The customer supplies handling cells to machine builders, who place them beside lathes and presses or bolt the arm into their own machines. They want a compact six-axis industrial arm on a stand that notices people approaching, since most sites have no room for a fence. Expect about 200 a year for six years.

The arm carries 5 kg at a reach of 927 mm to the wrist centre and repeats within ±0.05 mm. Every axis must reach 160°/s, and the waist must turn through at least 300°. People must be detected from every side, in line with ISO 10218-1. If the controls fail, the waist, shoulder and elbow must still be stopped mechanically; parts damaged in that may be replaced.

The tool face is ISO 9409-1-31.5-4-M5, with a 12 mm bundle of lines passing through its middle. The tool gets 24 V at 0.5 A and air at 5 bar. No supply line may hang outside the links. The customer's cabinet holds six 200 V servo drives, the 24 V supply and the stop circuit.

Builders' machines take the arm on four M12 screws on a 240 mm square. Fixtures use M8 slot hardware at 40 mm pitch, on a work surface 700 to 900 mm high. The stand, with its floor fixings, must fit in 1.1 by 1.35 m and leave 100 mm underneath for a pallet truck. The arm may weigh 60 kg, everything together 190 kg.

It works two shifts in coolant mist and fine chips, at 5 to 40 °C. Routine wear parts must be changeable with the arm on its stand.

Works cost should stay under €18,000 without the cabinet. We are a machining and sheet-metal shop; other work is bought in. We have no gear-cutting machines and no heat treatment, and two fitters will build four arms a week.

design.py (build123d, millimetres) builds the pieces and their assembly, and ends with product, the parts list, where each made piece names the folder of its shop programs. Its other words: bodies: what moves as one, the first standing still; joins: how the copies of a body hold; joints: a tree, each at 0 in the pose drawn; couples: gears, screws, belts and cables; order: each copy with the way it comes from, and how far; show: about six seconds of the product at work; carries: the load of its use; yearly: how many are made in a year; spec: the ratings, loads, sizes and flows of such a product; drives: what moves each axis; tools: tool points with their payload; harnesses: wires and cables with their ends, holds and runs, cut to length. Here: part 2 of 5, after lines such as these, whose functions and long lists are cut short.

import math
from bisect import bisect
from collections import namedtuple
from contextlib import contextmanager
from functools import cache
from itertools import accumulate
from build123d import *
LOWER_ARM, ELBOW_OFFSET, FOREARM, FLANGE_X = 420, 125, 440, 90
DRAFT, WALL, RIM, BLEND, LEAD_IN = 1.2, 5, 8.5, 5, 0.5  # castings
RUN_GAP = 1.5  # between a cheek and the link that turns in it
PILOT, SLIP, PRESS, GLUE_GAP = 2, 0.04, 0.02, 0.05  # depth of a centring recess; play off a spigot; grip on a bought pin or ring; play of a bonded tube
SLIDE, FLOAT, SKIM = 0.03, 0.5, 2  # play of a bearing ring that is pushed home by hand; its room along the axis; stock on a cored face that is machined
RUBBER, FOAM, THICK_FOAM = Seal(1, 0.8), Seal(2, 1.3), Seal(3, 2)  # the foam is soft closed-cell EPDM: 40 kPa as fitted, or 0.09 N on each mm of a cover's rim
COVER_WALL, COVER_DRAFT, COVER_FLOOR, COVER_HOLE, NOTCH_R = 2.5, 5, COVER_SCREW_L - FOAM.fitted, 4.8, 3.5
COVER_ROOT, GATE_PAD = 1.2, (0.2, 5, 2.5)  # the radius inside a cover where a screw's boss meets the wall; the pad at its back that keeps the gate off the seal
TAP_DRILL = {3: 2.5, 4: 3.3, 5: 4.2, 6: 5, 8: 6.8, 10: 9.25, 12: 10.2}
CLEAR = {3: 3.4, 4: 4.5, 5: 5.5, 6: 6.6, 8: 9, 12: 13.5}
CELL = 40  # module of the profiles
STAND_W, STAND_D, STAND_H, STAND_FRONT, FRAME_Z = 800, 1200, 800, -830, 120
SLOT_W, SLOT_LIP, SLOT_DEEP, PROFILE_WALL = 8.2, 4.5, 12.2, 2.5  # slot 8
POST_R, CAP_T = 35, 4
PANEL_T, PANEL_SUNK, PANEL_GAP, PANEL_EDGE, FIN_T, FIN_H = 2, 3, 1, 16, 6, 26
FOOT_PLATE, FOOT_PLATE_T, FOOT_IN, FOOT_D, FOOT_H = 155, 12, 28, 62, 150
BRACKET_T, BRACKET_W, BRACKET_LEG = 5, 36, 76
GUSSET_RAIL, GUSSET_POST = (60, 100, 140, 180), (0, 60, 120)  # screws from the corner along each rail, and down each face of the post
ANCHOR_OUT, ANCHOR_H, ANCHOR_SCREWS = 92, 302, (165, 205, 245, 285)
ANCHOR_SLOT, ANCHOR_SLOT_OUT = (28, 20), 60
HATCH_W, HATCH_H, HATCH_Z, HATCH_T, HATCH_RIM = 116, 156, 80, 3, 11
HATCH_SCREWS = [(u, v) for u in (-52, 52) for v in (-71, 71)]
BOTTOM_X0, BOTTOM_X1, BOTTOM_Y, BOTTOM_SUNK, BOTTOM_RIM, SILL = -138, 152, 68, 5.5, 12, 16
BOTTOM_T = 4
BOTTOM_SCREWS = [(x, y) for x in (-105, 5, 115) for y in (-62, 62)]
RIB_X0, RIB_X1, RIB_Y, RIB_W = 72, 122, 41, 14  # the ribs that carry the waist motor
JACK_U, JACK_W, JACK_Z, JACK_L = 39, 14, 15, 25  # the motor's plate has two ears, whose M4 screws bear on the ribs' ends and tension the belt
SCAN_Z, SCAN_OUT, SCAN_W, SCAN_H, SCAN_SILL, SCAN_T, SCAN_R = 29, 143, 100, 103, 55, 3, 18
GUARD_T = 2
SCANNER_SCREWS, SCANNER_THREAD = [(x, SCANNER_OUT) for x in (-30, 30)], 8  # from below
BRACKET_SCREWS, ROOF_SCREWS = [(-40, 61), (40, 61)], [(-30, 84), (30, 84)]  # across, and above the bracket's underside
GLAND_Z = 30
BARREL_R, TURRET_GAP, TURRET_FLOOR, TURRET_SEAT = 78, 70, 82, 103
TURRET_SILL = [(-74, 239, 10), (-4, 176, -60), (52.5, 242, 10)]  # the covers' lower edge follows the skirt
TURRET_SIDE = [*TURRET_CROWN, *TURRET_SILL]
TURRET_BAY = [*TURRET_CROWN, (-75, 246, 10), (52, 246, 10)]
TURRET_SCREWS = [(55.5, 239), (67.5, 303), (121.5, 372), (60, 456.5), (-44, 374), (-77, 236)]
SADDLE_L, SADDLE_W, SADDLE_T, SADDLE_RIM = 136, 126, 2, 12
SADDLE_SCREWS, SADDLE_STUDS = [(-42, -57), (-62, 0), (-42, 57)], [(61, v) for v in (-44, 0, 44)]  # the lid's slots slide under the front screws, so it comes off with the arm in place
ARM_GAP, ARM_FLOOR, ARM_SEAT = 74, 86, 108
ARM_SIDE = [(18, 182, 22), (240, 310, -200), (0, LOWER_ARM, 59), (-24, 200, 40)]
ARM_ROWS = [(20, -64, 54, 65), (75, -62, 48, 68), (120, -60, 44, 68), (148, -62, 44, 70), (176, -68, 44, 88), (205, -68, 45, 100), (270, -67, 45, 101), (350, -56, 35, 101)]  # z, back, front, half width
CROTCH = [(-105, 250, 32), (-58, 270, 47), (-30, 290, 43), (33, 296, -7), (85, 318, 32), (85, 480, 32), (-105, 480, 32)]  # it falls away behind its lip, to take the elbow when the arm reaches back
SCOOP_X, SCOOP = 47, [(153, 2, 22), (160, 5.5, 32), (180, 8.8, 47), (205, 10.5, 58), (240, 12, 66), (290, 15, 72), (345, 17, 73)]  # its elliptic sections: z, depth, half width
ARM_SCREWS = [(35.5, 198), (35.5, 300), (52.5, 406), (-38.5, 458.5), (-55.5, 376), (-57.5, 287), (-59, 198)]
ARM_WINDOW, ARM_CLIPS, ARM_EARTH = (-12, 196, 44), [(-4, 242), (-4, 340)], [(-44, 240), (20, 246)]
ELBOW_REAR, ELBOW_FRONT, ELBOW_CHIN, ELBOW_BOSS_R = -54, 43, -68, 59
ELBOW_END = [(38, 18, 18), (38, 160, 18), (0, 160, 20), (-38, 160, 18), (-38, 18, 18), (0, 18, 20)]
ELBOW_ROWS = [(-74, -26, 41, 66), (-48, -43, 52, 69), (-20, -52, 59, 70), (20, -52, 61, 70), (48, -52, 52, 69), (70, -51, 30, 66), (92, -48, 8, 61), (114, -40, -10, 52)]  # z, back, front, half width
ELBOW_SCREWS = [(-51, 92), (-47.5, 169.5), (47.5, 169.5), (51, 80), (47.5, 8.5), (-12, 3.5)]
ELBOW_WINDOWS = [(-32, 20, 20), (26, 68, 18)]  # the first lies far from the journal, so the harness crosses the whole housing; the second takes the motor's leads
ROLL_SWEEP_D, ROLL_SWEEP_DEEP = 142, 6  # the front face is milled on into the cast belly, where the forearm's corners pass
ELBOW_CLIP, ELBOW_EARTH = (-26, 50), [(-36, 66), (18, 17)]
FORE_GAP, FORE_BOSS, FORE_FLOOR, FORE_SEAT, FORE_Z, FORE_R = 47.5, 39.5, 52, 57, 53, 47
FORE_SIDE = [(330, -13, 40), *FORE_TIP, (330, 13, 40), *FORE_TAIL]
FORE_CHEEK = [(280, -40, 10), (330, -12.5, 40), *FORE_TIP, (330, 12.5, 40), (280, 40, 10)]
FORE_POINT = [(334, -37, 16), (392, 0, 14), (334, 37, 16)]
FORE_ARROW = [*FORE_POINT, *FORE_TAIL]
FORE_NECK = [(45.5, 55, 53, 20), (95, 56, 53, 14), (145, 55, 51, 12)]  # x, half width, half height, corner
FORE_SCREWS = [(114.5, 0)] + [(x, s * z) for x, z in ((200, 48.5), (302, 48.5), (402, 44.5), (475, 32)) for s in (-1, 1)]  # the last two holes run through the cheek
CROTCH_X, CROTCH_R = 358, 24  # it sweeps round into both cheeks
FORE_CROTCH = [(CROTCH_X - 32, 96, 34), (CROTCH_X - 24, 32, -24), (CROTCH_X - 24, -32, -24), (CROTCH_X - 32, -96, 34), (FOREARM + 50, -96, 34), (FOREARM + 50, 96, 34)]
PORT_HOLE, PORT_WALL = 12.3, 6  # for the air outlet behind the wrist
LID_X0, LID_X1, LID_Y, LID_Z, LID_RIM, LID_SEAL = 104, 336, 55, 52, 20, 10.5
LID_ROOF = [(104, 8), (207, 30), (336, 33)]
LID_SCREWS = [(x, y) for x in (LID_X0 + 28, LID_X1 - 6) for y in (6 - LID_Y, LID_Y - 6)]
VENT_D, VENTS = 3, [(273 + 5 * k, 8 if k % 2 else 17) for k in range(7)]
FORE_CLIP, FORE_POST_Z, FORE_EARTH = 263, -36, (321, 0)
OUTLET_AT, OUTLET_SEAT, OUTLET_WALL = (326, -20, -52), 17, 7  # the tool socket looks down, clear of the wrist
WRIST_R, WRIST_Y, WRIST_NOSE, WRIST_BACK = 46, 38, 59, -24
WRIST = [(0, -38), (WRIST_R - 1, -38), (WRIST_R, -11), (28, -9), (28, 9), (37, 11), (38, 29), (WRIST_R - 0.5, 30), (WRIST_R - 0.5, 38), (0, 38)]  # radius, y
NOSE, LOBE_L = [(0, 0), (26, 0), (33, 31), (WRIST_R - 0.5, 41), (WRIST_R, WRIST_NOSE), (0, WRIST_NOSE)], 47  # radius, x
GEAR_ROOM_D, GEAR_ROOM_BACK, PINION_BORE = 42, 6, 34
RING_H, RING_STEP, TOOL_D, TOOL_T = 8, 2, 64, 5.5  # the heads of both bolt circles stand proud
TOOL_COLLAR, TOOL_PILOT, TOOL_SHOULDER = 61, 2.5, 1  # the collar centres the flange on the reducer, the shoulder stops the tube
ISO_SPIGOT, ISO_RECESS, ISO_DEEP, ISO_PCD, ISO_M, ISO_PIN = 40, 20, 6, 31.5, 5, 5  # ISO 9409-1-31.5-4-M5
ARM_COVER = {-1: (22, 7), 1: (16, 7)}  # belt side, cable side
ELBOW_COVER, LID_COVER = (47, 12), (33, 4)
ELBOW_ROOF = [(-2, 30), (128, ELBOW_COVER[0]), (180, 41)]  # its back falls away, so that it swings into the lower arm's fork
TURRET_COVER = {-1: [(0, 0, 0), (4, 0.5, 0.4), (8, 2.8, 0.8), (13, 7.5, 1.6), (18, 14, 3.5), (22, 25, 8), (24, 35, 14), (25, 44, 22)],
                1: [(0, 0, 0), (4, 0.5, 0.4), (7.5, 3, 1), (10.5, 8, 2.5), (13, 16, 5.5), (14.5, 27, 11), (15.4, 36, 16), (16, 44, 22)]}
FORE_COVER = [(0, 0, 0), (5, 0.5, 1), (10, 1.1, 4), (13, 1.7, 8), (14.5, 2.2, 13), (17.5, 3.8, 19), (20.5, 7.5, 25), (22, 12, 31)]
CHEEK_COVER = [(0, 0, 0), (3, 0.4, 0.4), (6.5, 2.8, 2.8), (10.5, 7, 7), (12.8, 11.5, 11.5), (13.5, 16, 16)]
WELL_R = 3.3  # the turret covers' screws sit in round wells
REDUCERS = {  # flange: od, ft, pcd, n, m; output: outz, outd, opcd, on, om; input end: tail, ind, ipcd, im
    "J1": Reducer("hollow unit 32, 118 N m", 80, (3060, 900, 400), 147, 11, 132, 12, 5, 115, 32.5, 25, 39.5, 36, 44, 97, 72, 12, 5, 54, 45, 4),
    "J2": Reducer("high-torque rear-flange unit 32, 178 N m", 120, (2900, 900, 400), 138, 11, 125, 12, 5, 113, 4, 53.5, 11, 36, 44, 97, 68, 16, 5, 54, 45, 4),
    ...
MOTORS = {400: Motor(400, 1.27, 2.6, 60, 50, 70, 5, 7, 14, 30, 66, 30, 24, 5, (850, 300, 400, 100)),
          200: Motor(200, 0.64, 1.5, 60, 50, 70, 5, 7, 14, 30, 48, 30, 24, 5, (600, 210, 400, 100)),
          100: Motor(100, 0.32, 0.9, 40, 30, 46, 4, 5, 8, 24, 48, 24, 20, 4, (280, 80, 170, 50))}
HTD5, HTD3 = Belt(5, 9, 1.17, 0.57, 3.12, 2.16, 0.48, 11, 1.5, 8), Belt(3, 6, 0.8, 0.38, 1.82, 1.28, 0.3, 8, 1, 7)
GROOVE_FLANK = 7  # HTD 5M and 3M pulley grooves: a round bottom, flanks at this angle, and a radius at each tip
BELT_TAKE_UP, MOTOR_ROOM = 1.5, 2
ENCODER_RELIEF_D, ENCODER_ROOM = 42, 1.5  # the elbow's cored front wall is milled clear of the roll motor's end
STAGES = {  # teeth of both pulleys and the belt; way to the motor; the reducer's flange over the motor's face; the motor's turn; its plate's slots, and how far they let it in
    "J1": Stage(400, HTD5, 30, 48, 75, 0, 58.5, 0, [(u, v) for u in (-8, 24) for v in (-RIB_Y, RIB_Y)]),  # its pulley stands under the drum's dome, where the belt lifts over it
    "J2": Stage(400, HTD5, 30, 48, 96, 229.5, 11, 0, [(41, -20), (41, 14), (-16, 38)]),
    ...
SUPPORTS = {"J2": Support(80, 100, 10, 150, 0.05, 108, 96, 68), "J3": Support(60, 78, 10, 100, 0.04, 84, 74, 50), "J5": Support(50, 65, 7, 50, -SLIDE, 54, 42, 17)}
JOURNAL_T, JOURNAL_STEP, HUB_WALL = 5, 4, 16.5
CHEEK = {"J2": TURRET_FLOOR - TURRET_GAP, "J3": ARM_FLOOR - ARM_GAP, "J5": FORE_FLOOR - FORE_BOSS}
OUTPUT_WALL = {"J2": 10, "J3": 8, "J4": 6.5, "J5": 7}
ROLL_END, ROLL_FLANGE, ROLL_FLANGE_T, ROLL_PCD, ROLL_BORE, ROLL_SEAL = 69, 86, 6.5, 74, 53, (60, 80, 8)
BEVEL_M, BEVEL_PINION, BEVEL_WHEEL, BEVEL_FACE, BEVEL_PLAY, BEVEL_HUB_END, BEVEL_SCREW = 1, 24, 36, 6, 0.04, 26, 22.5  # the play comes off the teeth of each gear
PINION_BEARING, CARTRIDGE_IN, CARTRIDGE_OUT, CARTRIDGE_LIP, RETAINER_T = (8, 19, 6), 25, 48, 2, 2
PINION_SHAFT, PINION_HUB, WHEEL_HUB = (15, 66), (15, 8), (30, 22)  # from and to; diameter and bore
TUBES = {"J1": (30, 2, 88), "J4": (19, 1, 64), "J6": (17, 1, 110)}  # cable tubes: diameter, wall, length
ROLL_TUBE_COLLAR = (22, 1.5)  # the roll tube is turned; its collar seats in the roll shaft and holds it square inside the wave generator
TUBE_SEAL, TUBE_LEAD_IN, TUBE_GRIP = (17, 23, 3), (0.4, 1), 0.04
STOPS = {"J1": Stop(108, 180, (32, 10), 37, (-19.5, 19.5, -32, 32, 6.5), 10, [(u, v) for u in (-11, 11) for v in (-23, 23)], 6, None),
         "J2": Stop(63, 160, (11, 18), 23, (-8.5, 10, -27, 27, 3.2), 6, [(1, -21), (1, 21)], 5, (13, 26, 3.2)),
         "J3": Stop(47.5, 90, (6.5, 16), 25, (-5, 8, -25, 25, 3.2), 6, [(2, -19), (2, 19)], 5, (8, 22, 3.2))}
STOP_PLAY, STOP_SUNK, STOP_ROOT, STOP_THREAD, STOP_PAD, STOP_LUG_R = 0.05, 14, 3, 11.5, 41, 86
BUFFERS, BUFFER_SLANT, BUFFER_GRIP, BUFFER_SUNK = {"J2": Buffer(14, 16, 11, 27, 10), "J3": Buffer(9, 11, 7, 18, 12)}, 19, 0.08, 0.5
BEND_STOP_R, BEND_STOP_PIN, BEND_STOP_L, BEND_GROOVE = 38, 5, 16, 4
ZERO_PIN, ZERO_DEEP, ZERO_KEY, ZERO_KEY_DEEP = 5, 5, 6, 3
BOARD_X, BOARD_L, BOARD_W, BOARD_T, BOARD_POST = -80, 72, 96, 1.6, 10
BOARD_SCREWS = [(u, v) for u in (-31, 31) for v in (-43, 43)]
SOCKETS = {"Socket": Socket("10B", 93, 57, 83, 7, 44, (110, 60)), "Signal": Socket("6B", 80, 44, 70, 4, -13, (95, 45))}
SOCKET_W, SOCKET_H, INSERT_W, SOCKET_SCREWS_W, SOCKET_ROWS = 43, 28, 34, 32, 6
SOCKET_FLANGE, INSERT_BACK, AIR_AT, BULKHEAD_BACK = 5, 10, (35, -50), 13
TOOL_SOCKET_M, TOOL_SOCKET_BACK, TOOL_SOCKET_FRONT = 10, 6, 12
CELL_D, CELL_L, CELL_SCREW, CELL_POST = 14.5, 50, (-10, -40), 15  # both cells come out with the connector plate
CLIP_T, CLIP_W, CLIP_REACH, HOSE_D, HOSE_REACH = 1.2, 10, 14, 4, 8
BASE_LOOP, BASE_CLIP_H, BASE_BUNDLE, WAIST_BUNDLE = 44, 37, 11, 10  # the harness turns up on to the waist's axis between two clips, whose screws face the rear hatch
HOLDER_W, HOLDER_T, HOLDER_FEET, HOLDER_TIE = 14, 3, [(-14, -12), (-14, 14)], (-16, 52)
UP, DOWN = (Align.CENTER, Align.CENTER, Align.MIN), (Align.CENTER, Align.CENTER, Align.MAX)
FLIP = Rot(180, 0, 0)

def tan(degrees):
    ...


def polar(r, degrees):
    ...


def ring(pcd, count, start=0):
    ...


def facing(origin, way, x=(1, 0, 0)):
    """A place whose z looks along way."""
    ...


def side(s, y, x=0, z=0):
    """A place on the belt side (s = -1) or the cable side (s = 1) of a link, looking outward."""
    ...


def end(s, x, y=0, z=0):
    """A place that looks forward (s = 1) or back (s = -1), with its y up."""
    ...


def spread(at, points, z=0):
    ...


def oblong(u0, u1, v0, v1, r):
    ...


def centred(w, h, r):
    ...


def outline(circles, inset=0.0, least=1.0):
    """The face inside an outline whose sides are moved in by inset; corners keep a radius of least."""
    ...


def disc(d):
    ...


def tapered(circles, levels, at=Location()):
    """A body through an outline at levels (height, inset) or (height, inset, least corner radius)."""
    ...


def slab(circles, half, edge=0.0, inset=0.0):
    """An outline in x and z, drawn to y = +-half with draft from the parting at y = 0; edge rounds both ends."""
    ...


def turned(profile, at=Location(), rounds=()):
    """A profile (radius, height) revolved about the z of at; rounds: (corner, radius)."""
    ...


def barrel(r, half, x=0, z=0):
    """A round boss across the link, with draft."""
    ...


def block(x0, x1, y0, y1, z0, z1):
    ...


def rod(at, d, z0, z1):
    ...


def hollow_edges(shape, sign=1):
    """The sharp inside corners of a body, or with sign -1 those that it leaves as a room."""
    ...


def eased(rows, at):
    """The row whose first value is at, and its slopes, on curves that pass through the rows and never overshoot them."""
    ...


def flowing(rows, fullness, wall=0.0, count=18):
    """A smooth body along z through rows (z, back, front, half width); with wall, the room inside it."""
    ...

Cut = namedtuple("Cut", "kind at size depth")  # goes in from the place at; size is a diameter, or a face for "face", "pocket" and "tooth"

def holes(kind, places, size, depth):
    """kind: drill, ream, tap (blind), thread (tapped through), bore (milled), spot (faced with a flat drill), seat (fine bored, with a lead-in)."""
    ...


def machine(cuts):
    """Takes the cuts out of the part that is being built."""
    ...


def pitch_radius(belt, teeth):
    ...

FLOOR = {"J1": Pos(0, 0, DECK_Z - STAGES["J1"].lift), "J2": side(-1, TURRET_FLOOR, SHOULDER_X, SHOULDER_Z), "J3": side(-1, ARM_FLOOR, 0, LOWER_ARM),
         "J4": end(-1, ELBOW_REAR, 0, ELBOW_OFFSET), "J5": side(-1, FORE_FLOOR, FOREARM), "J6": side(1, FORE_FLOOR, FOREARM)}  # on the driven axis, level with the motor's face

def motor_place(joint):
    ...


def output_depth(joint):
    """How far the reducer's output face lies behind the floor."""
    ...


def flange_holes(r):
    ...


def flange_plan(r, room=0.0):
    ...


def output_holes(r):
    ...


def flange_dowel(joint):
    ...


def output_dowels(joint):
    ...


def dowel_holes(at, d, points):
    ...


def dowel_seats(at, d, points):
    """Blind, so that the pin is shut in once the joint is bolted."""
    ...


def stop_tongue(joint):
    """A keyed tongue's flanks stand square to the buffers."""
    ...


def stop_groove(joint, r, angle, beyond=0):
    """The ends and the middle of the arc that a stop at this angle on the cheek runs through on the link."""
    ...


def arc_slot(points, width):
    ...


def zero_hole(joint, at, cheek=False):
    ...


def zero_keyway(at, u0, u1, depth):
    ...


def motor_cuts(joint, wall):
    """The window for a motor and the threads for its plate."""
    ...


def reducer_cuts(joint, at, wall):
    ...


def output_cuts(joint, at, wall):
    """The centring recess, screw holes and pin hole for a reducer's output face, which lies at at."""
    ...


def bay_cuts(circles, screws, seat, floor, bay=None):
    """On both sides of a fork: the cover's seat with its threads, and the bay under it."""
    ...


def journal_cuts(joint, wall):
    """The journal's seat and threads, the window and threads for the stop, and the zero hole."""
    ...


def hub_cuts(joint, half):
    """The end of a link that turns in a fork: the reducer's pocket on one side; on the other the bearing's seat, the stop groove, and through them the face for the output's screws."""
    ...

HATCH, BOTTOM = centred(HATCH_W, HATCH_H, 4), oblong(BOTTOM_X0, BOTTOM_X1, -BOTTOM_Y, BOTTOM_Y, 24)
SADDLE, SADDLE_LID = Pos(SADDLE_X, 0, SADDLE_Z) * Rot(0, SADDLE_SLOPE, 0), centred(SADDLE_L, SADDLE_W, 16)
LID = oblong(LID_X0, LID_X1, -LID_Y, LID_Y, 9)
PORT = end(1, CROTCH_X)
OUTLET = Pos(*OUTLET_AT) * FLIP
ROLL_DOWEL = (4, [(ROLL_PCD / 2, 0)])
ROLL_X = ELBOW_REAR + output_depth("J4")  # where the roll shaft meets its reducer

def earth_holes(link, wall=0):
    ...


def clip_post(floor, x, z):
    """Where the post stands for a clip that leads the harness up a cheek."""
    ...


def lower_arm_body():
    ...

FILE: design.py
def arm_gap(grow=0.0):
    return slab(CROTCH, ARM_GAP + grow, 28 + grow, -grow)


def arm_scoop(grow=0.0):
    """The hollow in the arm's front, into which the forearm folds."""
    rows = [eased(SCOOP, SCOOP[0][0] + (SCOOP[-1][0] - SCOOP[0][0]) * (k / 9) ** 1.6)[0] for k in range(10)]
    return Solid.make_loft([Pos(SCOOP_X, 0, z - grow / 2) * Wire.make_ellipse(depth + grow, half + grow) for z, depth, half in rows])


@cache
def lower_arm_room():
    half, r = ARM_FLOOR - 8, REDUCERS["J2"]
    belt_wall, cable_wall = TURRET_FLOOR - output_depth("J2") - OUTPUT_WALL["J2"] - SKIM, TURRET_GAP - RUN_GAP - HUB_WALL
    end_wall = TURRET_GAP - RUN_GAP - WALL - 1
    cup = [rod(side(-1, belt_wall), r.body + 3 + 2 * WALL, 0, 50), rod(side(-1, end_wall), 2 * BARREL_R - 4, 0, 20)]
    with BuildPart() as room:
        add(flowing(ARM_ROWS, 6, WALL))
        add(block(-100, 100, -half, half, 40, 298), mode=Mode.INTERSECT)
        add(rod(side(1, 0), 2 * (BARREL_R - WALL + 1), -end_wall - 2, cable_wall + 2))
        for wall in (arm_gap(WALL), arm_scoop(WALL), *cup, rod(side(1, cable_wall), 2 * BARREL_R - 4, 0, 30)):
            add(wall, mode=Mode.SUBTRACT)
    return room.part


def lower_arm_cuts():
    cheek, half = ARM_FLOOR - ARM_GAP, TURRET_GAP - RUN_GAP
    cuts = bay_cuts(ARM_SIDE, ARM_SCREWS, ARM_SEAT, ARM_FLOOR) + [Cut("pocket", side(-1, ARM_SEAT, 0, LOWER_ARM), FLIP * flange_plan(REDUCERS["J3"], 0.75), ARM_SEAT - ARM_FLOOR)]
    cuts += reducer_cuts("J3", FLOOR["J3"], cheek) + motor_cuts("J3", 9) + journal_cuts("J3", cheek)
    cuts += [Cut("face", side(s, half), disc(2 * BARREL_R), 0) for s in (-1, 1)] + hub_cuts("J2", half)
    cuts += [Cut("bore", side(1, ARM_FLOOR, *ARM_WINDOW[:2]), ARM_WINDOW[2], cheek)]
    return cuts + holes("tap", [clip_post(ARM_FLOOR, *at) for at in ARM_CLIPS], 4, 7.5) + earth_holes("lower arm", 8)


def make_lower_arm():
    with BuildPart() as arm:
        add(lower_arm_body())
        for room in (arm_gap(), arm_scoop(), lower_arm_room()):
            add(room, mode=Mode.SUBTRACT)
        machine(lower_arm_cuts())
    return arm.part


@cache
def elbow_body():
    with BuildPart() as body:
        add(end(1, ELBOW_REAR - 10) * Solid.extrude(outline(ELBOW_END), (0, 0, ELBOW_FRONT - ELBOW_REAR + 10)))
        add(flowing(ELBOW_ROWS, 5) & slab(oblong(-90, 90, ELBOW_CHIN, 200, 5), ARM_GAP))
        add(barrel(ELBOW_BOSS_R, ARM_GAP - RUN_GAP))
        split(bisect_by=Plane.YZ.offset(ELBOW_REAR))
    return body.part


@cache
def elbow_room():
    belt_wall, cable_wall = ARM_FLOOR - output_depth("J3") - OUTPUT_WALL["J3"] - SKIM, ARM_GAP - RUN_GAP - HUB_WALL
    with BuildPart() as room:
        add(flowing(ELBOW_ROWS, 5, WALL))
        add(block(-60, 70, -belt_wall, cable_wall, ELBOW_CHIN + WALL, 44), mode=Mode.INTERSECT)
        add(end(1, ELBOW_REAR) * Solid.extrude(outline(ELBOW_END, WALL), (0, 0, ELBOW_FRONT - ELBOW_REAR - 4)))
        add(block(-70, 70, -70, -belt_wall, -70, 52), mode=Mode.SUBTRACT)  # round the elbow's reducer
        add(block(-70, ELBOW_REAR + 17, -70, 70, 76, 200), mode=Mode.SUBTRACT)  # the wall that carries the roll reducer
        add(block(ELBOW_FRONT - 22, 70, -70, 70, 78, 200), mode=Mode.SUBTRACT)  # round the roll bearing and seal
        split(bisect_by=Plane.YZ.offset(ELBOW_REAR + 8))
    return room.part


ELBOW_BACK, ELBOW_NOSE = end(-1, ELBOW_REAR), end(1, ELBOW_FRONT, 0, ELBOW_OFFSET)
ELBOW_POST = end(-1, ELBOW_REAR, *ELBOW_CLIP) * Pos(CLIP_REACH, 0)


def elbow_cuts():
    half, r, bearing, motor = ARM_GAP - RUN_GAP, REDUCERS["J4"], SUPPORTS["J3"], MOTORS[STAGES["J4"].watts]
    boss = pierced(disc(2 * ELBOW_BOSS_R), (), 0, outline(oblong(-70, ELBOW_REAR, -40, 40, 1)))
    cuts = [Cut("face", side(s, half), boss, 0) for s in (-1, 1)] + hub_cuts("J3", half)
    cuts += [Cut("face", ELBOW_BACK, ELBOW_BACK.inverse() * elbow_body().faces().filter_by(Plane.YZ).sort_by(Axis.X)[0], 0), Cut("bore", FLOOR["J4"], r.od + 1, r.ft)]
    cuts += reducer_cuts("J4", FLOOR["J4"] * Pos(0, 0, -r.ft), 9) + motor_cuts("J4", 8.5) + holes("thread", [ELBOW_POST], 4, 8) + earth_holes("elbow", 8)
    cuts += [Cut("bore", motor_place("J4") * Pos(0, 0, SKIM - motor.stator - motor.brake - motor.encoder - ENCODER_ROOM), ENCODER_RELIEF_D, SKIM)]
    cuts += [Cut("bore", ELBOW_NOSE * Pos(0, 0, ROLL_SWEEP_DEEP), ROLL_SWEEP_D, ROLL_SWEEP_DEEP)]
    cuts += holes("tap", [end(-1, ELBOW_REAR, y, z) for y, z in ELBOW_SCREWS], 3, 6.5) + [Cut("bore", end(-1, ELBOW_REAR, y, z), d, 18) for y, z, d in ELBOW_WINDOWS]
    return cuts + [Cut("face", end(1, ELBOW_FRONT), outline([(y, max(z, 86), r) for y, z, r in ELBOW_END]), 0), Cut("seat", ELBOW_NOSE, *ROLL_SEAL[1:]), Cut("seat", ELBOW_NOSE * Pos(0, 0, -ROLL_SEAL[2]), bearing.od - bearing.grip, bearing.b),
                   Cut("bore", ELBOW_NOSE * Pos(0, 0, -ROLL_SEAL[2] - bearing.b), bearing.od - 5, 4.5), zero_keyway(side(1, FORE_SEAT, ELBOW_FRONT, ELBOW_OFFSET), -10, 6, ZERO_DEEP)]


def make_elbow_housing():
    with BuildPart() as housing:
        add(elbow_body())
        add(elbow_room(), mode=Mode.SUBTRACT)
        machine(elbow_cuts())
    return housing.part


def neck_section(x, half, high, corner):
    a, b, c, d = centred(2 * half, 2 * high, corner)
    return end(1, x) * outline([a, b, (0, high - corner + 0.9, corner), c, d, (0, corner - high - 0.9, corner)]).outer_wire()


@cache
def forearm_body():
    with BuildPart() as body:
        add(slab(FORE_SIDE, FORE_SEAT))
        add(Solid.make_loft([neck_section(*row) for row in FORE_NECK]))
        extrude(Pos(0, 0, LID_Z) * outline(oblong(LID_X0, LID_X0 + 50, -LID_Y, LID_Y, 9)), 14, dir=(0, 0, -1))  # carries the lid's rear corners
    return body.part


def forearm_crotch(grow=0.0):
    half = FORE_GAP + grow
    with BuildPart() as crotch:
        extrude(side(-1, 0) * outline(FORE_CROTCH, -grow), half, both=True)
        fillet([edge for edge in crotch.edges() if abs(edge.center().Y) > half - 0.01], CROTCH_R + grow)
    return crotch.part


@cache
def forearm_gap():
    """The room between the wrist's cheeks, round their bosses."""
    with BuildPart() as gap:
        add(forearm_crotch())
        for s in (-1, 1):
            add(rod(side(s, FORE_BOSS, FOREARM), 2 * WRIST_R, 0, 20), mode=Mode.SUBTRACT)
    return gap.part


@cache
def forearm_room():
    with BuildPart() as room:
        add(slab(oblong(ROLL_X + ROLL_END + 10, CROTCH_X + 2, 4.5 - FORE_Z, LID_Z - 8, 9), FORE_FLOOR - 6, 7))
        add(forearm_crotch(PORT_WALL), mode=Mode.SUBTRACT)
        add(turned([(0, -FORE_Z), (8, -FORE_Z), (6, FORE_POST_Z), (0, FORE_POST_Z)], Pos(FORE_CLIP, CLIP_REACH)), mode=Mode.SUBTRACT)
        add(rod(OUTLET, OUTLET_SEAT + 2, -OUTLET_WALL, 0), mode=Mode.SUBTRACT)
        add(Pos(0, 0, LID_Z + 8) * Solid.extrude(outline(LID, LID_RIM, 8), (0, 0, -20)))
    return room.part


def forearm_cuts():
    r, bearing, neck, top = REDUCERS["J5"], SUPPORTS["J5"], end(-1, ROLL_X + ROLL_END), Pos(0, 0, LID_Z)
    sunk = r.ft - STAGES["J5"].lift
    cuts = bay_cuts(FORE_SIDE, FORE_SCREWS, FORE_SEAT, FORE_FLOOR) + motor_cuts("J5", 6.5) + motor_cuts("J6", 6.5)
    cuts += [Cut("bore", side(-1, FORE_SEAT, FOREARM), r.od + 1, FORE_SEAT - FORE_FLOOR + sunk), *reducer_cuts("J5", FLOOR["J5"] * Pos(0, 0, -sunk), FORE_FLOOR - sunk - FORE_BOSS)]
    cuts += [Cut("seat", FLOOR["J6"], bearing.od - bearing.grip, CHEEK["J5"] + 1)]  # no shoulder: the reducer alone locates the wrist
    cuts += holes("drill", [side(s, FORE_SEAT, *at) for s in (-1, 1) for at in FORE_SCREWS[-2:]], TAP_DRILL[3], FORE_SEAT - FORE_GAP) + earth_holes("forearm", 8.5)
    cuts += [Cut("bore", end(-1, FORE_NECK[0][0]), ROLL_BORE, 22), Cut("seat", end(-1, FORE_NECK[0][0]), ROLL_FLANGE, ROLL_X + ROLL_END - FORE_NECK[0][0]),
             Cut("face", end(-1, FORE_NECK[0][0]), end(1, FORE_NECK[0][0]).inverse() * Face(neck_section(*FORE_NECK[0])), 0), *holes("thread", spread(neck, ring(ROLL_PCD, 8, 22.5)), 4, 11)]
    cuts += [Cut("face", top, outline(LID), 0), Cut("pocket", top * Pos(0, 0, 4), outline(LID, -0.6), 4), *holes("tap", spread(top, LID_SCREWS), 3, 6.5)]
    cuts += holes("tap", [Pos(FORE_CLIP, CLIP_REACH, FORE_POST_Z)], 4, 8) + dowel_holes(neck, *ROLL_DOWEL)
    cuts += [Cut("bore", OUTLET * Pos(0, 0, 3), OUTLET_SEAT, 3), *holes("thread", [OUTLET], TOOL_SOCKET_M, OUTLET_WALL)]
    cuts += [Cut("ream", FLOOR["J6"] * Pos(-BEND_STOP_R, 0), BEND_STOP_PIN - PRESS, CHEEK["J5"] + 1), zero_hole("J5", FLOOR["J6"], cheek=True), zero_keyway(side(1, FORE_SEAT, FORE_NECK[0][0]), -6, 10, ZERO_DEEP)]
    return cuts + holes("drill", [PORT], PORT_HOLE, PORT_WALL)


def make_forearm():
    with BuildPart() as forearm:
        add(forearm_body())
        for room in (forearm_gap(), forearm_room()):
            add(room, mode=Mode.SUBTRACT)
        machine(forearm_cuts())
    return forearm.part


@cache
def wrist_body():
    with BuildPart() as body:
        with BuildSketch(Plane.YZ) as lobe:  # the reducer's lobe runs on into the nose
            Polygon((-9.5, 0), (-11.5, WRIST_R - 1.5), (-50, WRIST_R - 1.5), (-50, 1.5 - WRIST_R), (-11.5, 1.5 - WRIST_R), align=None)
            fillet(lobe.vertices().group_by(Axis.X)[1], 8)
        extrude(amount=LOBE_L)
        add(rod(end(1, 0), 2 * WRIST_R - 2, -1, LOBE_L + 1), mode=Mode.INTERSECT)
        add(turned(NOSE, end(1, 0), [(2, 10), (3, 10)]))
        add(turned(WRIST, side(1, 0), [(2, 7), (3, 3), (4, 3), (5, 5)]))
    return body.part


def wrist_cuts():
    bend, twist, nose = REDUCERS["J5"], REDUCERS["J6"], end(1, WRIST_NOSE)
    face = FORE_FLOOR - output_depth("J5")
    cuts = [Cut("face", side(s, WRIST_Y), disc(2 * WRIST[k][0]), 0) for s, k in ((-1, 1), (1, -2))] + [Cut("face", nose, disc(2 * WRIST_R), 0)]
    cuts += holes("bore", [side(s, WRIST_R + 1) for s in (-1, 1)], 2 * (WRIST_R + RUN_GAP), WRIST_R + 1 - WRIST_Y)  # room for the cheeks' bosses
    cuts += [Cut("bore", side(-1, WRIST_Y), bend.body + 2, WRIST_Y - face - PILOT), *output_cuts("J5", side(-1, face), OUTPUT_WALL["J5"])]
    cuts += [Cut("seat", side(1, WRIST_Y), PINION_BORE, WRIST_Y + face - OUTPUT_WALL["J5"]), *holes("tap", spread(side(1, WRIST_Y), ring(SUPPORTS["J5"].pcd, 6)), 3, 9)]
    cuts += [Cut("seat", nose, twist.body, twist.depth + 0.5), Cut("bore", nose * Pos(0, 0, -twist.depth), GEAR_ROOM_D, WRIST_NOSE - twist.depth - GEAR_ROOM_BACK), *holes("tap", spread(nose, flange_holes(twist)), 3, 9.5)]
    cuts += [Cut("pocket", side(1, WRIST_Y), arc_slot(stop_groove("J5", BEND_STOP_R, 180), BEND_STOP_PIN + 1), BEND_GROOVE), zero_hole("J5", side(1, WRIST_Y))]
    cuts += [*dowel_holes(nose, *flange_dowel("J6")), Cut("ream", Pos(WRIST_NOSE - 7, 0, -WRIST_R) * FLIP, ZERO_PIN, ZERO_DEEP + 1)]
    return cuts + [Cut("bore", end(-1, -WRIST_R), TUBE_SEAL[1] + 2, WRIST_R + WRIST_BACK), Cut("seat", end(-1, WRIST_BACK), *TUBE_SEAL[1:]), Cut("bore", end(-1, WRIST_BACK + TUBE_SEAL[2]), TUBE_SEAL[0] + 2, 10)]


def make_wrist_body():
    with BuildPart() as wrist:
        add(wrist_body())
        machine(wrist_cuts())
    return wrist.part


# ================================================================ moulded covers: they stand on z = 0
Dome = namedtuple("Dome", "circles height edge roof across", defaults=(None, Plane.XZ))  # roof: three points of a folded top, in the plane across
Crown = namedtuple("Crown", "circles levels end inward", defaults=((), (0, 0)))  # end: the circles whose side has a slope of its own, and their way for each mm that it draws in


def mirrored(points):
    return [(u, -v, *r) for u, v, *r in points[::-1]]

COVERS = {"Turret belt cover": ([Crown(TURRET_SIDE, TURRET_COVER[-1], TURRET_SILL, (0, 1))], TURRET_SCREWS),
          "Turret cable cover": ([Crown(mirrored(TURRET_SIDE), TURRET_COVER[1], mirrored(TURRET_SILL), (0, -1))], mirrored(TURRET_SCREWS)),
          "Arm belt cover": ([Dome(ARM_SIDE, *ARM_COVER[-1])], ARM_SCREWS),
          "Arm cable cover": ([Dome(mirrored(ARM_SIDE), *ARM_COVER[1])], mirrored(ARM_SCREWS)),
          "Elbow cover": ([Dome(ELBOW_END, *ELBOW_COVER, ELBOW_ROOF, Plane.YZ)], [(-y, z) for y, z in ELBOW_SCREWS]),
          "Forearm cover": ([Crown(FORE_ARROW, FORE_COVER, FORE_POINT, (-1.2, 0)), Crown(FORE_CHEEK, CHEEK_COVER)], FORE_SCREWS),
          "Forearm lid": ([Dome(LID, *LID_COVER, LID_ROOF)], LID_SCREWS)}


def dome_body(dome, wall=0.0):
    """A cover's outer body, or with wall the room inside it."""
    low, top = -1 if wall else 0, dome.height - wall + 2 * bool(dome.roof)
    with BuildPart() as body:
        add(tapered(dome.circles, [(low, wall + low * tan(COVER_DRAFT)), (top, wall + top * tan(COVER_DRAFT), dome.edge - wall + 1)]))
        if dome.roof:
            (u0, h0), ridge, (u1, h1) = [(u, h - wall) for u, h in dome.roof]
            with BuildSketch(dome.across) as profile:
                Polygon((u0 - 1, -2), (u1 + 1, -2), (u1 + 1, h1), ridge, (u0 - 1, h0), align=None)
                fillet(profile.vertices().sort_by_distance((*ridge, 0))[0], 40 - wall)
            extrude(amount=200, both=True, mode=Mode.INTERSECT)
        tops = [e for f in body.faces() if f.normal_at().Z > 0.9 for e in f.edges()]
        fillet([e for e in tops if sum(e.is_same(other) for other in tops) == 1], dome.edge - wall)
    return body.part


def crown_body(crown, wall=0.0, count=14):
    """A cover that curves over from its rim to its top, or with wall the room inside it."""
    run = [0, *accumulate(math.dist(a[:2], b[:2]) for a, b in zip(crown.levels, crown.levels[1:]))]
    rows, sections = [(s, *level) for s, level in zip(run, crown.levels)], []
    for i in range(count):
        (_, height, *insets), (_, rise, *leans) = eased(rows, run[-1] * (i / (count - 1)) ** 1.3)
        flank, sill = (inset + wall * math.tan(math.atan2(rise, lean) / 2) for inset, lean in zip(insets, leans))
        du, dv = (way * (sill - flank) for way in crown.inward)
        circles = [(u + du, v + dv, r) if (u, v, r) in crown.end else (u, v, r) for u, v, r in crown.circles]
        sections.append(Pos(0, 0, height - wall) * outline(circles, flank, min(abs(r) for *_, r in circles) - wall).outer_wire())
    return Solid.make_loft(sections)


def notches(name, wall=0.0):
    """The recess for each screw head: a round well in the turret's covers and where the screw is far from the edge, else open to it."""
    domes, screws = COVERS[name]
    rim, low = outline(FORE_SIDE if len(domes) > 1 else domes[0].circles).outer_wire(), -3 if wall else COVER_FLOOR
    top, wells = (domes[0].height if isinstance(domes[0], Dome) else domes[0].levels[-1][0]) + 1, name.startswith("Turret")
    radius = lambda z: (WELL_R if wells else NOTCH_R) + wall + (z - COVER_FLOOR) * tan(1.5)
    for u, v in screws:
        away = rim.closest_points((u, v, 0))[0] - Vector(u, v)
        if away.length < 2 * NOTCH_R and not wells:
            far = Vector(u, v) + away.normalized() * 10
            yield tapered([(u, v, NOTCH_R), (far.X, far.Y, NOTCH_R + 0.5)], [(z, NOTCH_R - radius(z)) for z in (low, top)])
        else:
            yield turned([(0, low), (radius(low), low), (radius(top), top), (0, top)], Pos(u, v))


def cover_gate(name):
    """On its pad, where the rim lies farthest back."""
    rim = outline(COVERS[name][0][0].circles)
    box = rim.bounding_box()
    return box.min.X - GATE_PAD[0], round(rim.closest_points((box.min.X - 100 * box.size.X, box.center().Y, 0))[0].Y)


@cache
def cover_body(name, wall=0.0):
    domes, screws = COVERS[name]
    with BuildPart() as body:
        for dome in domes:
            add(dome_body(dome, wall) if isinstance(dome, Dome) else crown_body(dome, wall))
        add(list(notches(name, 0.8 * wall)), mode=Mode.SUBTRACT)
        if not wall:
            with Locations(cover_gate(name)):
                Box(COVER_WALL / 2, *GATE_PAD[1:], align=(Align.MIN, Align.CENTER, Align.MIN))
            with Locations(*screws):
                Cylinder(COVER_HOLE / 2, 3 * COVER_FLOOR, mode=Mode.SUBTRACT)
        else:
            fillet([edge for edge in hollow_edges(body.part, -1) if edge.bounding_box().max.Z > 0], COVER_ROOT)
    return body.part


def vent_cuts():
    return holes("drill", [side(-1, LID_Y, x, z) for x, z in VENTS], VENT_D, 2 * COVER_WALL)


def make_cover(name):
    with BuildPart() as cover:
        add(cover_body(name))
        add(cover_body(name, COVER_WALL), mode=Mode.SUBTRACT)
        if name == "Forearm lid":
            machine(vent_cuts())
    return cover.part


# ================================================================ flat and bent sheet
Sheet = namedtuple("Sheet", "face t cuts flanges radius", defaults=((), (), 0))
Flange = namedtuple("Flange", "start end face")  # bent up along an edge that has the sheet on its left; the face's x runs along that edge, its y away from the bend


def pierced(face, points=(), d=0, *windows):
    with BuildSketch() as sketch:
        add(face)
        if points:
            with Locations(*points):
                Circle(d / 2, mode=Mode.SUBTRACT)
        for window in windows:
            add(window, mode=Mode.SUBTRACT)
    return sketch.face()


def polygon(points, rounds=()):
    with BuildSketch() as sketch:
        Polygon(*points, align=None)
        for k, r in rounds:
            fillet(sketch.vertices().sort_by_distance((*points[k], 0))[0], r)
    return sketch.face()


def tab(width, length, r):
    """A strip from y = 0 with its far corners rounded."""
    return polygon([(0, 0), (width, 0), (width, length), (0, length)], [(2, r), (3, r)])


def gasket(circles, width, screws, seal, bay=None):
    return Sheet(pierced(outline(circles, 0.3), screws, 4.2, outline(bay or circles, width, 8)), seal.free)


def motor_screws(motor):
    return ring(motor.pcd, 4 if motor.frame > 40 else 2, 45)


def motor_plate(joint):
    stage = STAGES[joint]
    motor, extra = MOTORS[stage.watts], stage.slack - BELT_TAKE_UP
    slots = [tuple(Vector(at) + Vector(polar(extra / 2, stage.toward)))[:2] for at in stage.slots]
    with BuildSketch() as sketch:
        RectangleRounded(motor.frame, motor.frame, 3)
        for u, v in slots:  # an ear for each slot
            along = abs(u) > abs(v)
            back = 3 if abs(polar(1, stage.toward)[not along]) > 0.9 else 5  # it stands further out if its slot runs lengthwise
            with Locations((u - math.copysign(back, u) * along, v - math.copysign(back, v) * (not along))):
                RectangleRounded(3 * motor.m + 10, 3 * motor.m + 4 + extra, 4, rotation=90 * (not along))
        with Locations(*slots):
            SlotCenterToCenter(stage.slack + BELT_TAKE_UP, CLEAR[motor.m], rotation=stage.toward, mode=Mode.SUBTRACT)
        Circle(motor.pilot / 2 + 0.15, mode=Mode.SUBTRACT)
    return Sheet(sketch.face(), motor.plate, holes("thread", spread(Rot(0, 0, stage.turn), motor_screws(motor), motor.plate), motor.m, motor.plate))


def jack_places():
    """On the outer faces of the ears of the waist motor's plate."""
    return [end(1, JACK_U + 2 * MOTORS[STAGES["J1"].watts].plate, s * RIB_Y, JACK_Z) for s in (-1, 1)]


def waist_motor_plate():
    """Its front ears run on, and are bent up before the ribs."""
    plate, start = motor_plate("J1"), STAGES["J1"].slots[-1][0] + 5
    with BuildSketch() as sketch:
        add(plate.face)
        with Locations((start, -RIB_Y), (start, RIB_Y)):
            Rectangle(JACK_U - start, JACK_W, align=(Align.MIN, Align.CENTER))
    ears = [Flange((JACK_U, v - JACK_W / 2), (JACK_U, v + JACK_W / 2), tab(JACK_W, JACK_Z + 8 - 2 * plate.t, 3)) for v in (-RIB_Y, RIB_Y)]
    return Sheet(sketch.face(), plate.t, plate.cuts + holes("thread", jack_places(), 4, plate.t), ears, plate.t)


def turret_lid():
    slots = [outline([(u, v, COVER_HOLE / 2), (SADDLE_L, v, COVER_HOLE / 2)]) for u, v in SADDLE_STUDS]
    return Sheet(pierced(outline(SADDLE_LID), SADDLE_SCREWS, COVER_HOLE, *slots), SADDLE_T)


def socket_screws(socket, v=0):
    return [(s * socket.screws / 2, v + t * SOCKET_SCREWS_W / 2) for s in (-1, 1) for t in (-1, 1)]


def connector_plate():
    windows = [Pos(0, socket.v) * outline(centred(socket.insert + 3, INSERT_W + 2, 2)) for socket in SOCKETS.values()]
    screws = [*HATCH_SCREWS, CELL_SCREW] + [at for socket in SOCKETS.values() for at in socket_screws(socket, socket.v)]
    return Sheet(pierced(outline(HATCH), screws, CLEAR[4], *windows, Pos(*AIR_AT) * disc(PORT_HOLE)), HATCH_T)


def clip_height(d):
    return d / 2 + CLIP_T + 0.1


BOARD_POSTS = [(BOARD_X + u, v) for u, v in BOARD_SCREWS]
HOLDER_CLIPS = [end(-1, x + clip_height(d), 0, BASE_CLIP_H) * Rot(0, 0, turn) * Pos(CLIP_REACH, 0) for x, d, turn in ((-BASE_LOOP, BASE_BUNDLE, 180), (0, WAIST_BUNDLE, 0))]


def bottom_cover():
    sunk = [(at, 4) for at in (*BOTTOM_SCREWS, *HOLDER_FEET)] + [(at, 3) for at in BOARD_POSTS]
    return Sheet(outline(BOTTOM), BOTTOM_T, [Cut("sink", Pos(*at) * FLIP, m, BOTTOM_T) for at, m in sunk])


def harness_holder():
    """The clips' uprights stand to either side of the harness, so a driver reaches both from behind. The air hose is tied to the bridge of a third."""
    bend, near, far, (x, z) = 2 * HOLDER_T, CLIP_REACH - HOLDER_W / 2, CLIP_REACH + HOLDER_W / 2, HOLDER_TIE
    back, front = HOLDER_CLIPS[0].position.X + bend, HOLDER_CLIPS[1].position.X - HOLDER_T
    leg, bridge = tab(HOLDER_W, BASE_CLIP_H + 7 - bend, 3), pierced(tab(HOLDER_W, z + 2 - bend, 3), (), 0, Pos(HOLDER_W / 2, z - 6 - bend) * outline(centred(7, 8, 1.5)))
    uprights = [Flange((back, far), (back, near), leg), Flange((front, -far), (front, -near), leg), Flange((x - HOLDER_W / 2, -far), (x + HOLDER_W / 2, -far), bridge)]
    return Sheet(polygon([(back, -far), (front, -far), (front, far), (back, far)], [(0, 3), (2, 3)]), HOLDER_T, holes("thread", HOLDER_CLIPS + spread(FLIP, mirrored(HOLDER_FEET)), 4, HOLDER_T), uprights, HOLDER_T)


def scanner_bracket():
    """Its floor and its back are both welded to the guard's sides."""
    half, bend = SCAN_W / 2 - GUARD_T, 2 * SCAN_T
    floor = pierced(Pos(-half, bend) * tab(2 * half, SCAN_OUT - GUARD_T - bend, SCAN_R - GUARD_T), SCANNER_SCREWS, CLEAR[4])
    wall = pierced(tab(2 * half, 70 - bend, 4), [(half + x, z - bend) for x, z in BRACKET_SCREWS], CLEAR[5], Pos(half, GLAND_Z - bend) * disc(24))
    return Sheet(floor, SCAN_T, (), [Flange((-half, bend), (half, bend), wall)], SCAN_T)


def scanner_roof():
    """Upside down: z = 0 is its top."""
    bend, back = 2 * SCAN_T, SCAN_W / 2 - 2 * SCAN_T
    wall = pierced(tab(2 * back, 28 - bend, 4), [(back + x, SCAN_H - z - bend) for x, z in ROOF_SCREWS], CLEAR[5])
    return Sheet(Pos(-SCAN_W / 2, bend) * tab(SCAN_W, SCAN_OUT - bend, 36), SCAN_T, (), [Flange((-back, bend), (back, bend), wall)], SCAN_T)


def scanner_guard():
    """Its end wall lies on z = 0, y up; the side walls leave a round-ended window for the beam."""
    half, length, top = SCAN_W / 2 - SCAN_R, SCAN_OUT - SCAN_R, SCAN_H - SCAN_T
    wall = [(0, 0), (SCAN_SILL, 0), (SCAN_SILL, length - 22), (top - 5, length - 22), (top - 5, length - 50), (top, length - 50), (top, length), (0, length)]
    rounds = [(2, 14), (3, 24)]
    return Sheet(polygon([(-half, 0), (half, 0), (half, SCAN_SILL), (-half, SCAN_SILL)]), GUARD_T, (),
                 [Flange((half, 0), (half, SCAN_SILL), polygon(wall, rounds)), Flange((-half, SCAN_SILL), (-half, 0), polygon([(SCAN_SILL - u, v) for u, v in wall], rounds))], SCAN_R - GUARD_T)


def angle(width, leg, leg_holes, upright, upright_holes, *slots):
    """An angle whose outer corner runs along x: one leg along y, the other up."""
    bend = 2 * BRACKET_T
    return Sheet(pierced(Pos(-width / 2, bend) * tab(width, leg - bend, 3), [(0, y) for y in leg_holes], CLEAR[8], *slots), BRACKET_T, (),
                 [Flange((-width / 2, bend), (width / 2, bend), pierced(tab(width, upright - bend, 3), [(width / 2, z - bend) for z in upright_holes], CLEAR[8]))], BRACKET_T)


CORNER_HOLES = (CELL / 2, 3 * CELL / 2)
POST_PORTS, FOOT_PLATE_NUTS = [(3 * CELL / 2, CELL / 2), (CELL / 2, 3 * CELL / 2)], FOOT_PLATE - 25


def corner_bracket():
    """The holes next to the bend are drilled after bending."""
    near, far = CORNER_HOLES
    return angle(BRACKET_W, BRACKET_LEG, [far], BRACKET_LEG, [far])._replace(cuts=holes("drill", [Pos(0, near) * FLIP, side(-1, 0, 0, near)], CLEAR[8], BRACKET_T))


GUSSET_SCREWS = [(0, v) for v in GUSSET_RAIL] + [(-u, CELL / 2) for u in GUSSET_POST]


def deck_gusset():
    """An angle like the corner bracket, with x up; each leg is a triangle between a rail and the post."""
    bend, top = 2 * BRACKET_T, BRACKET_W / 2
    low, far = -GUSSET_POST[-1] - top, GUSSET_RAIL[-1] + top
    leg = pierced(polygon([(low, bend), (top, bend), (top, far), (-top, far), (low, CELL)], [(2, 3), (3, 10), (4, 10)]), [(0, v) for v in GUSSET_RAIL], CLEAR[8])
    near = [at for u in GUSSET_POST for at in (Pos(-u, CELL / 2) * FLIP, side(-1, 0, -u, CELL / 2))]
    return Sheet(leg, BRACKET_T, holes("drill", near, CLEAR[8], BRACKET_T), [Flange((low, bend), (top, bend), Pos(-low, -bend) * leg)], BRACKET_T)


def anchor_plate():
    length, width = ANCHOR_SLOT
    return angle(CELL, ANCHOR_OUT, [], ANCHOR_H, ANCHOR_SCREWS, outline([(0, ANCHOR_SLOT_OUT + s * (length - width) / 2, width / 2) for s in (-1, 1)]))


def foot_plate():
    plate = polygon([(0, 0), (FOOT_PLATE, 0), (FOOT_PLATE, CELL), (CELL, FOOT_PLATE), (0, FOOT_PLATE)], [(0, POST_R), (1, 2), (4, 2)])
    top = Pos(0, 0, FOOT_PLATE_T)
    screws = POST_PORTS + [(FOOT_PLATE_NUTS, CELL / 2), (CELL / 2, FOOT_PLATE_NUTS)]
    return Sheet(plate, FOOT_PLATE_T, holes("drill", spread(top, screws), CLEAR[8], FOOT_PLATE_T) + holes("thread", [top * Pos(FOOT_IN, FOOT_IN)], 12, FOOT_PLATE_T))


END_RAIL, SIDE_RAIL, PANEL_H = STAND_W - 4 * CELL, STAND_D - 4 * CELL, STAND_H - FRAME_Z - 4 * CELL


def panel_screws(length):
    return [s * (length / 2 - PANEL_EDGE) for s in (-1, 0, 1)]


def panel_holes(length):
    return [(u, s * (PANEL_H / 2 - PANEL_EDGE)) for u in panel_screws(length) for s in (-1, 1)]


def panel(length):
    return Sheet(pierced(outline(centred(length - 2 * PANEL_GAP, PANEL_H - 2 * PANEL_GAP, 2)), panel_holes(length), CLEAR[6]), PANEL_T)


SHEETS = {
    "Front plate": lambda: Sheet(pierced(outline(HATCH), HATCH_SCREWS, CLEAR[4]), HATCH_T),
    "Connector plate": connector_plate,
    "Bottom cover": bottom_cover,
    "Turret lid": turret_lid,
    "Bearing retainer": lambda: Sheet(pierced(disc(SUPPORTS["J5"].flange), ring(SUPPORTS["J5"].pcd, 6), CLEAR[3], disc(SUPPORTS["J5"].bore)), RETAINER_T),
    "Waist motor plate": waist_motor_plate,
    "Shoulder motor plate": lambda: motor_plate("J2"),
    "Elbow motor plate": lambda: motor_plate("J3"),
    "Wrist motor plate": lambda: motor_plate("J6"),
    "Roll motor plate": lambda: motor_plate("J4"),
    "Hatch gasket": lambda: gasket(HATCH, HATCH_RIM, HATCH_SCREWS, RUBBER),
    "Bottom gasket": lambda: gasket(BOTTOM, BOTTOM_RIM, BOTTOM_SCREWS, RUBBER),
    "Turret lid gasket": lambda: gasket(SADDLE_LID, SADDLE_RIM, SADDLE_SCREWS + SADDLE_STUDS, THICK_FOAM),
    "Turret gasket": lambda: gasket(TURRET_SIDE, RIM, TURRET_SCREWS, FOAM, TURRET_BAY),
    "Arm gasket": lambda: gasket(ARM_SIDE, RIM, ARM_SCREWS, FOAM),
    "Elbow gasket": lambda: gasket(ELBOW_END, RIM, COVERS["Elbow cover"][1], FOAM),
    "Forearm gasket": lambda: gasket(FORE_SIDE, RIM, FORE_SCREWS, FOAM),
    "Forearm lid gasket": lambda: gasket(LID, LID_SEAL, LID_SCREWS, FOAM),
    "Scanner bracket": scanner_bracket,
    "Scanner roof": scanner_roof,
    "Scanner guard": scanner_guard,
    "Corner bracket": corner_bracket,
    "Deck gusset": deck_gusset,
    "Anchor": anchor_plate,
    "Harness holder": harness_holder,
    "Foot plate": foot_plate,
    "End panel": lambda: panel(END_RAIL),
    "Side panel": lambda: panel(SIDE_RAIL)}


def make_sheet(name):
    sheet = SHEETS[name]()
    outer = sheet.radius + sheet.t
    with BuildPart() as part:
        extrude(sheet.face, sheet.t, dir=(0, 0, 1))
        for flange in sheet.flanges:
            start, edge = Vector(flange.start), Vector(flange.end) - Vector(flange.start)
            along = edge.normalized()
            out = along.cross(Vector(0, 0, 1))
            with BuildSketch(Plane(start + (0, 0, outer), out, along)):  # the bend
                Circle(outer)
                Circle(sheet.radius, mode=Mode.SUBTRACT)
                Rectangle(outer, outer, align=Align.MIN, mode=Mode.INTERSECT)
            extrude(amount=edge.length)
            extrude(facing(start + out * outer + (0, 0, outer), out, along) * flange.face, sheet.t, dir=-out)
        machine(sheet.cuts)
    return part.part


# ================================================================ turned pieces
Round = namedtuple("Round", "start outside inside cuts")  # steps (diameter, up to z) from z = start


def journal(joint):
    """Its flange lies on z = 0; its neck reaches through the cheek and slides into the bearing, which floats on it."""
    s, cheek = SUPPORTS[joint], CHEEK[joint] + RUN_GAP
    return Round(-cheek - s.b - FLOAT, [(s.d - SLIDE, FLOAT - cheek), (s.d + JOURNAL_STEP - SLIP, 0), (s.flange, JOURNAL_T)], [(s.bore, JOURNAL_T)],
                 holes("drill", spread(Pos(0, 0, JOURNAL_T), ring(s.pcd, 6)), CLEAR[4], JOURNAL_T))


def grooves(belt, teeth):
    """The tooth gaps of a pulley; the first lies along x."""
    rim, r = pitch_radius(belt, teeth) - belt.land, belt.groove / 2
    bottom, along, across = Vector(rim - belt.depth, 0), Vector(polar(1, GROOVE_FLANK)), Vector(polar(1, 90 + GROOVE_FLANK))
    low = bottom + (r, 0) + across * r  # where the flank leaves the bottom
    beside = low + across * belt.tip
    centre = beside + along * (math.sqrt((rim - belt.tip + 0.01) ** 2 - beside.dot(across) ** 2) - beside.dot(along))  # of the tip's radius
    out = centre.normalized()
    half = [low, centre - across * belt.tip, centre + (out - across).normalized() * belt.tip, centre + out * belt.tip, centre + out * belt.pitch]
    with BuildLine() as gap:
        ThreePointArc(low, bottom, (low.X, -low.Y))
        for s in (-1, 1):
            start, high, tip, top, clear = [(p.X, s * p.Y) for p in half]
            Line(start, high)
            ThreePointArc(high, tip, top)
            Polyline(top, clear, (clear[0], 0))
    return [Rot(0, 0, 360 * k / teeth) * Face(gap.wire()) for k in range(teeth)]


def reducer_pulley(joint):
    """z = 0 lies on the reducer's input end, in the middle of the belt."""
    stage, r = STAGES[joint], REDUCERS[joint]
    half = stage.belt.face / 2
    top = Pos(0, 0, half)
    return Round(-half, [(2 * (pitch_radius(stage.belt, stage.large) - stage.belt.land), half)], [(r.ind, 0), (r.bore, half)],
                 [*holes("drill", spread(top, ring(r.ipcd, 6)), CLEAR[r.im], half), *(Cut("tooth", top, groove, 2 * half) for groove in grooves(stage.belt, stage.large))])


def roll_shaft():
    r, wall, seat = REDUCERS["J4"], OUTPUT_WALL["J4"], ELBOW_FRONT - ROLL_X - ROLL_SEAL[2] - SUPPORTS["J3"].b - 2
    return Round(-PILOT, [(ROLL_SEAL[0] - 1, seat), (ROLL_SEAL[0] - SLIDE, ROLL_END - ROLL_FLANGE_T), (ROLL_FLANGE - SLIP, ROLL_END)], [(r.outd, 0), (TUBES["J4"][0] + GLUE_GAP, wall), (ROLL_BORE, ROLL_END)],
                 holes("drill", spread(FLIP, output_holes(r)), CLEAR[r.om], wall) + holes("drill", spread(Pos(0, 0, ROLL_END), ring(ROLL_PCD, 8, 22.5)), CLEAR[4], ROLL_FLANGE_T)
                 + dowel_seats(FLIP, *output_dowels("J4")) + dowel_seats(Pos(0, 0, ROLL_END), *ROLL_DOWEL))


def pinion_cartridge():
    """z counts from the wrist centre."""
    s = SUPPORTS["J5"]
    return Round(CARTRIDGE_IN, [(PINION_BORE - SLIP, WRIST_Y), (s.flange, CARTRIDGE_OUT - s.b), (s.d + PRESS, CARTRIDGE_OUT)], [(s.bore, CARTRIDGE_IN + CARTRIDGE_LIP), (PINION_BEARING[1] - PRESS / 2, CARTRIDGE_OUT)],
                 holes("drill", spread(Pos(0, 0, CARTRIDGE_OUT), ring(s.pcd, 6)), CLEAR[3], CARTRIDGE_OUT - WRIST_Y))


FLAT = 0.5  # depth of the flat under a set screw
PINION_PULLEY_Y = FORE_FLOOR + STAGES["J5"].lift + REDUCERS["J5"].tail - HTD3.face / 2 - HTD3.flange - HTD3.hub
SPACER_L = CARTRIDGE_OUT - CARTRIDGE_IN - CARTRIDGE_LIP - 2 * PINION_BEARING[2]


def pinion_shaft():
    d = PINION_BEARING[0]
    flats = [Cut("pocket", end(1, d / 2, 0, z), outline(centred(14, 6, 2.2)), FLAT) for z in (BEVEL_SCREW, PINION_PULLEY_Y + HTD3.hub / 2)]
    return Round(PINION_SHAFT[0], [(d + PRESS / 4, CARTRIDGE_OUT), (d + 3, PINION_PULLEY_Y), (d - SLIP / 2, PINION_SHAFT[1])], [], flats)  # k5 under the bearings


def wrist_ring():
    """Covers the flange reducer's rim, and is held by the same screws."""
    r, top = REDUCERS["J6"], Pos(0, 0, RING_H)
    return Round(0.3, [(2 * WRIST_R, RING_H - RING_STEP), (2 * (WRIST_R - RING_STEP), RING_H)], [(r.od + 0.5, r.ft), (r.body + 0.5, RING_H)],
                 holes("drill", spread(top, flange_holes(r)), CLEAR[r.m], RING_H - r.ft))


TOOL_H = FLANGE_X - WRIST_NOSE - REDUCERS["J6"].outz
TUBE_SEAT = TOOL_H - ISO_DEEP - TOOL_SHOULDER


def tool_flange():
    r, face, step = REDUCERS["J6"], Pos(0, 0, TOOL_H), Pos(0, 0, TOOL_T)
    d, wall, _ = TUBES["J6"]
    return Round(-TOOL_PILOT, [(TOOL_COLLAR, -0.6), (TOOL_D, TOOL_T), (ISO_SPIGOT, TOOL_H)], [(r.outd, 0), (d - TUBE_GRIP, TUBE_SEAT), (d - 2 * wall, TOOL_H - ISO_DEEP), (ISO_RECESS, TOOL_H)],
                 [*holes("drill", spread(step, output_holes(r)), CLEAR[r.om], TOOL_T), *holes("tap", spread(face, ring(ISO_PCD, 4, 45)), ISO_M, 8),
                  Cut("ream", face * Pos(0, ISO_PCD / 2), ISO_PIN, 6), *dowel_seats(FLIP, *output_dowels("J6"))])


ROUNDS = {"Shoulder journal": lambda: journal("J2"), "Elbow journal": lambda: journal("J3"), "Reducer pulley 32": lambda: reducer_pulley("J1"), "Reducer pulley 25": lambda: reducer_pulley("J3"),
          "Roll pulley": lambda: reducer_pulley("J4"), "Bend pulley": lambda: reducer_pulley("J5"), "Roll shaft": roll_shaft, "Pinion cartridge": pinion_cartridge, "Pinion shaft": pinion_shaft,
          "Wrist ring": wrist_ring, "Tool flange": tool_flange, "Bearing spacer": lambda: Round(0, [(PINION_BEARING[1] - 0.2, SPACER_L)], [(15, SPACER_L)], [])}


def stepped(start, steps):
    return [(d / 2, z) for (d, top), low in zip(steps, [start, *(z for _, z in steps)]) for z in (low, top)]


def round_profile(piece):
    """Half the section, up the outside and down the inside, with a lead-in chamfer on every outer corner."""
    inside = stepped(piece.start, piece.inside) or [(0, piece.start), (0, piece.outside[-1][1])]
    corners, profile = [Vector(p) for p in stepped(piece.start, piece.outside) + inside[::-1]], []
    for before, corner, after in zip(corners[-1:] + corners, corners, corners[1:] + corners[:1]):
        back, on = before - corner, after - corner
        size = min(LEAD_IN, 0.3 * back.length, 0.3 * on.length)
        profile += [corner + back.normalized() * size, corner + on.normalized() * size] if on.cross(back).Z > 0 and corner.X else [corner]
    return [(p.X, p.Y) for p in profile]


def make_round(name):
    piece = ROUNDS[name]()
    with BuildPart() as part:
        with BuildSketch(Plane.XZ):
            Polygon(*round_profile(piece), align=None)
        revolve(axis=Axis.Z)
        machine(piece.cuts)
    return part.part


def make_tube(d, wall, length):
    with BuildPart() as tube:
        Cylinder(d / 2, length, align=UP)
        Hole(d / 2 - wall)
    return tube.part


def make_roll_cable_tube():
    """Its collar bears on z = 0."""
    (d, wall, length), (collar, t) = TUBES["J4"], ROLL_TUBE_COLLAR
    with BuildPart() as tube:
        Cylinder(d / 2, length, align=UP)
        Cylinder(collar / 2, t, align=DOWN)
        Hole(d / 2 - wall)
    return tube.part


def make_wrist_tube():
    """Ground all along, with a lead-in for the seal at one end and for the flange at the other."""
    (d, wall, length), (drop, slope) = TUBES["J6"], TUBE_LEAD_IN
    with BuildPart() as tube:
        with BuildSketch(Plane.XZ):
            Polygon((d / 2 - drop, 0), (d / 2, slope), (d / 2, length - slope), (d / 2 - drop, length), (d / 2 - wall, length), (d / 2 - wall, 0), align=None)
        revolve(axis=Axis.Z)
    return tube.part


# ================================================================ milled stop blocks and buffers: the tongue rises from z = 0, the foot lies under it
def stop_cuts(joint):
    stop = STOPS[joint]
    return holes("drill", spread(Location(), stop.screws), CLEAR[stop.m], stop.t)


def make_stop(joint):
    stop = STOPS[joint]
    with BuildPart() as part:
        extrude(outline(oblong(*stop.foot)), stop.t, dir=(0, 0, -1))
        extrude(stop_tongue(joint), stop.high, dir=(0, 0, 1))
        if stop.key:
            extrude(outline(centred(*stop.key)), CHEEK[joint], dir=(0, 0, 1))
        else:
            fillet(hollow_edges(part.part), STOP_ROOT)
        machine(stop_cuts(joint))
    return part.part


def buffer_plan(joint):
    buffer = BUFFERS[joint]
    with BuildSketch() as plan:
        Circle((buffer.foot + BUFFER_GRIP) / 2)
        Rectangle(buffer.length, buffer.nose, align=(Align.MIN, Align.CENTER))
        fillet(plan.vertices().filter_by_position(Axis.X, 1, buffer.foot / 2), 3.2)
    return plan.face()


def make_buffer(joint):
    with BuildPart() as buffer:
        extrude(buffer_plan(joint), BUFFERS[joint].t, dir=(0, 0, 1))
    return buffer.part


# ================================================================ the stand's profiles run along z
def t_slot(opened):
    """In a cell round the origin, toward +y: a T-slot, or a chamber behind a plain face."""
    face, floor = CELL / 2, CELL / 2 - SLOT_DEEP
    lip = face - SLOT_LIP
    half = [(5.5, floor), (12.5, lip - 1), (12.5, lip), (SLOT_W / 2, lip), (SLOT_W / 2, face + 1)] if opened else [(5.5, floor), (14.5, face - PROFILE_WALL - 1), (14.5, face - PROFILE_WALL)]
    return polygon(half + [(-u, v) for u, v in half[::-1]])
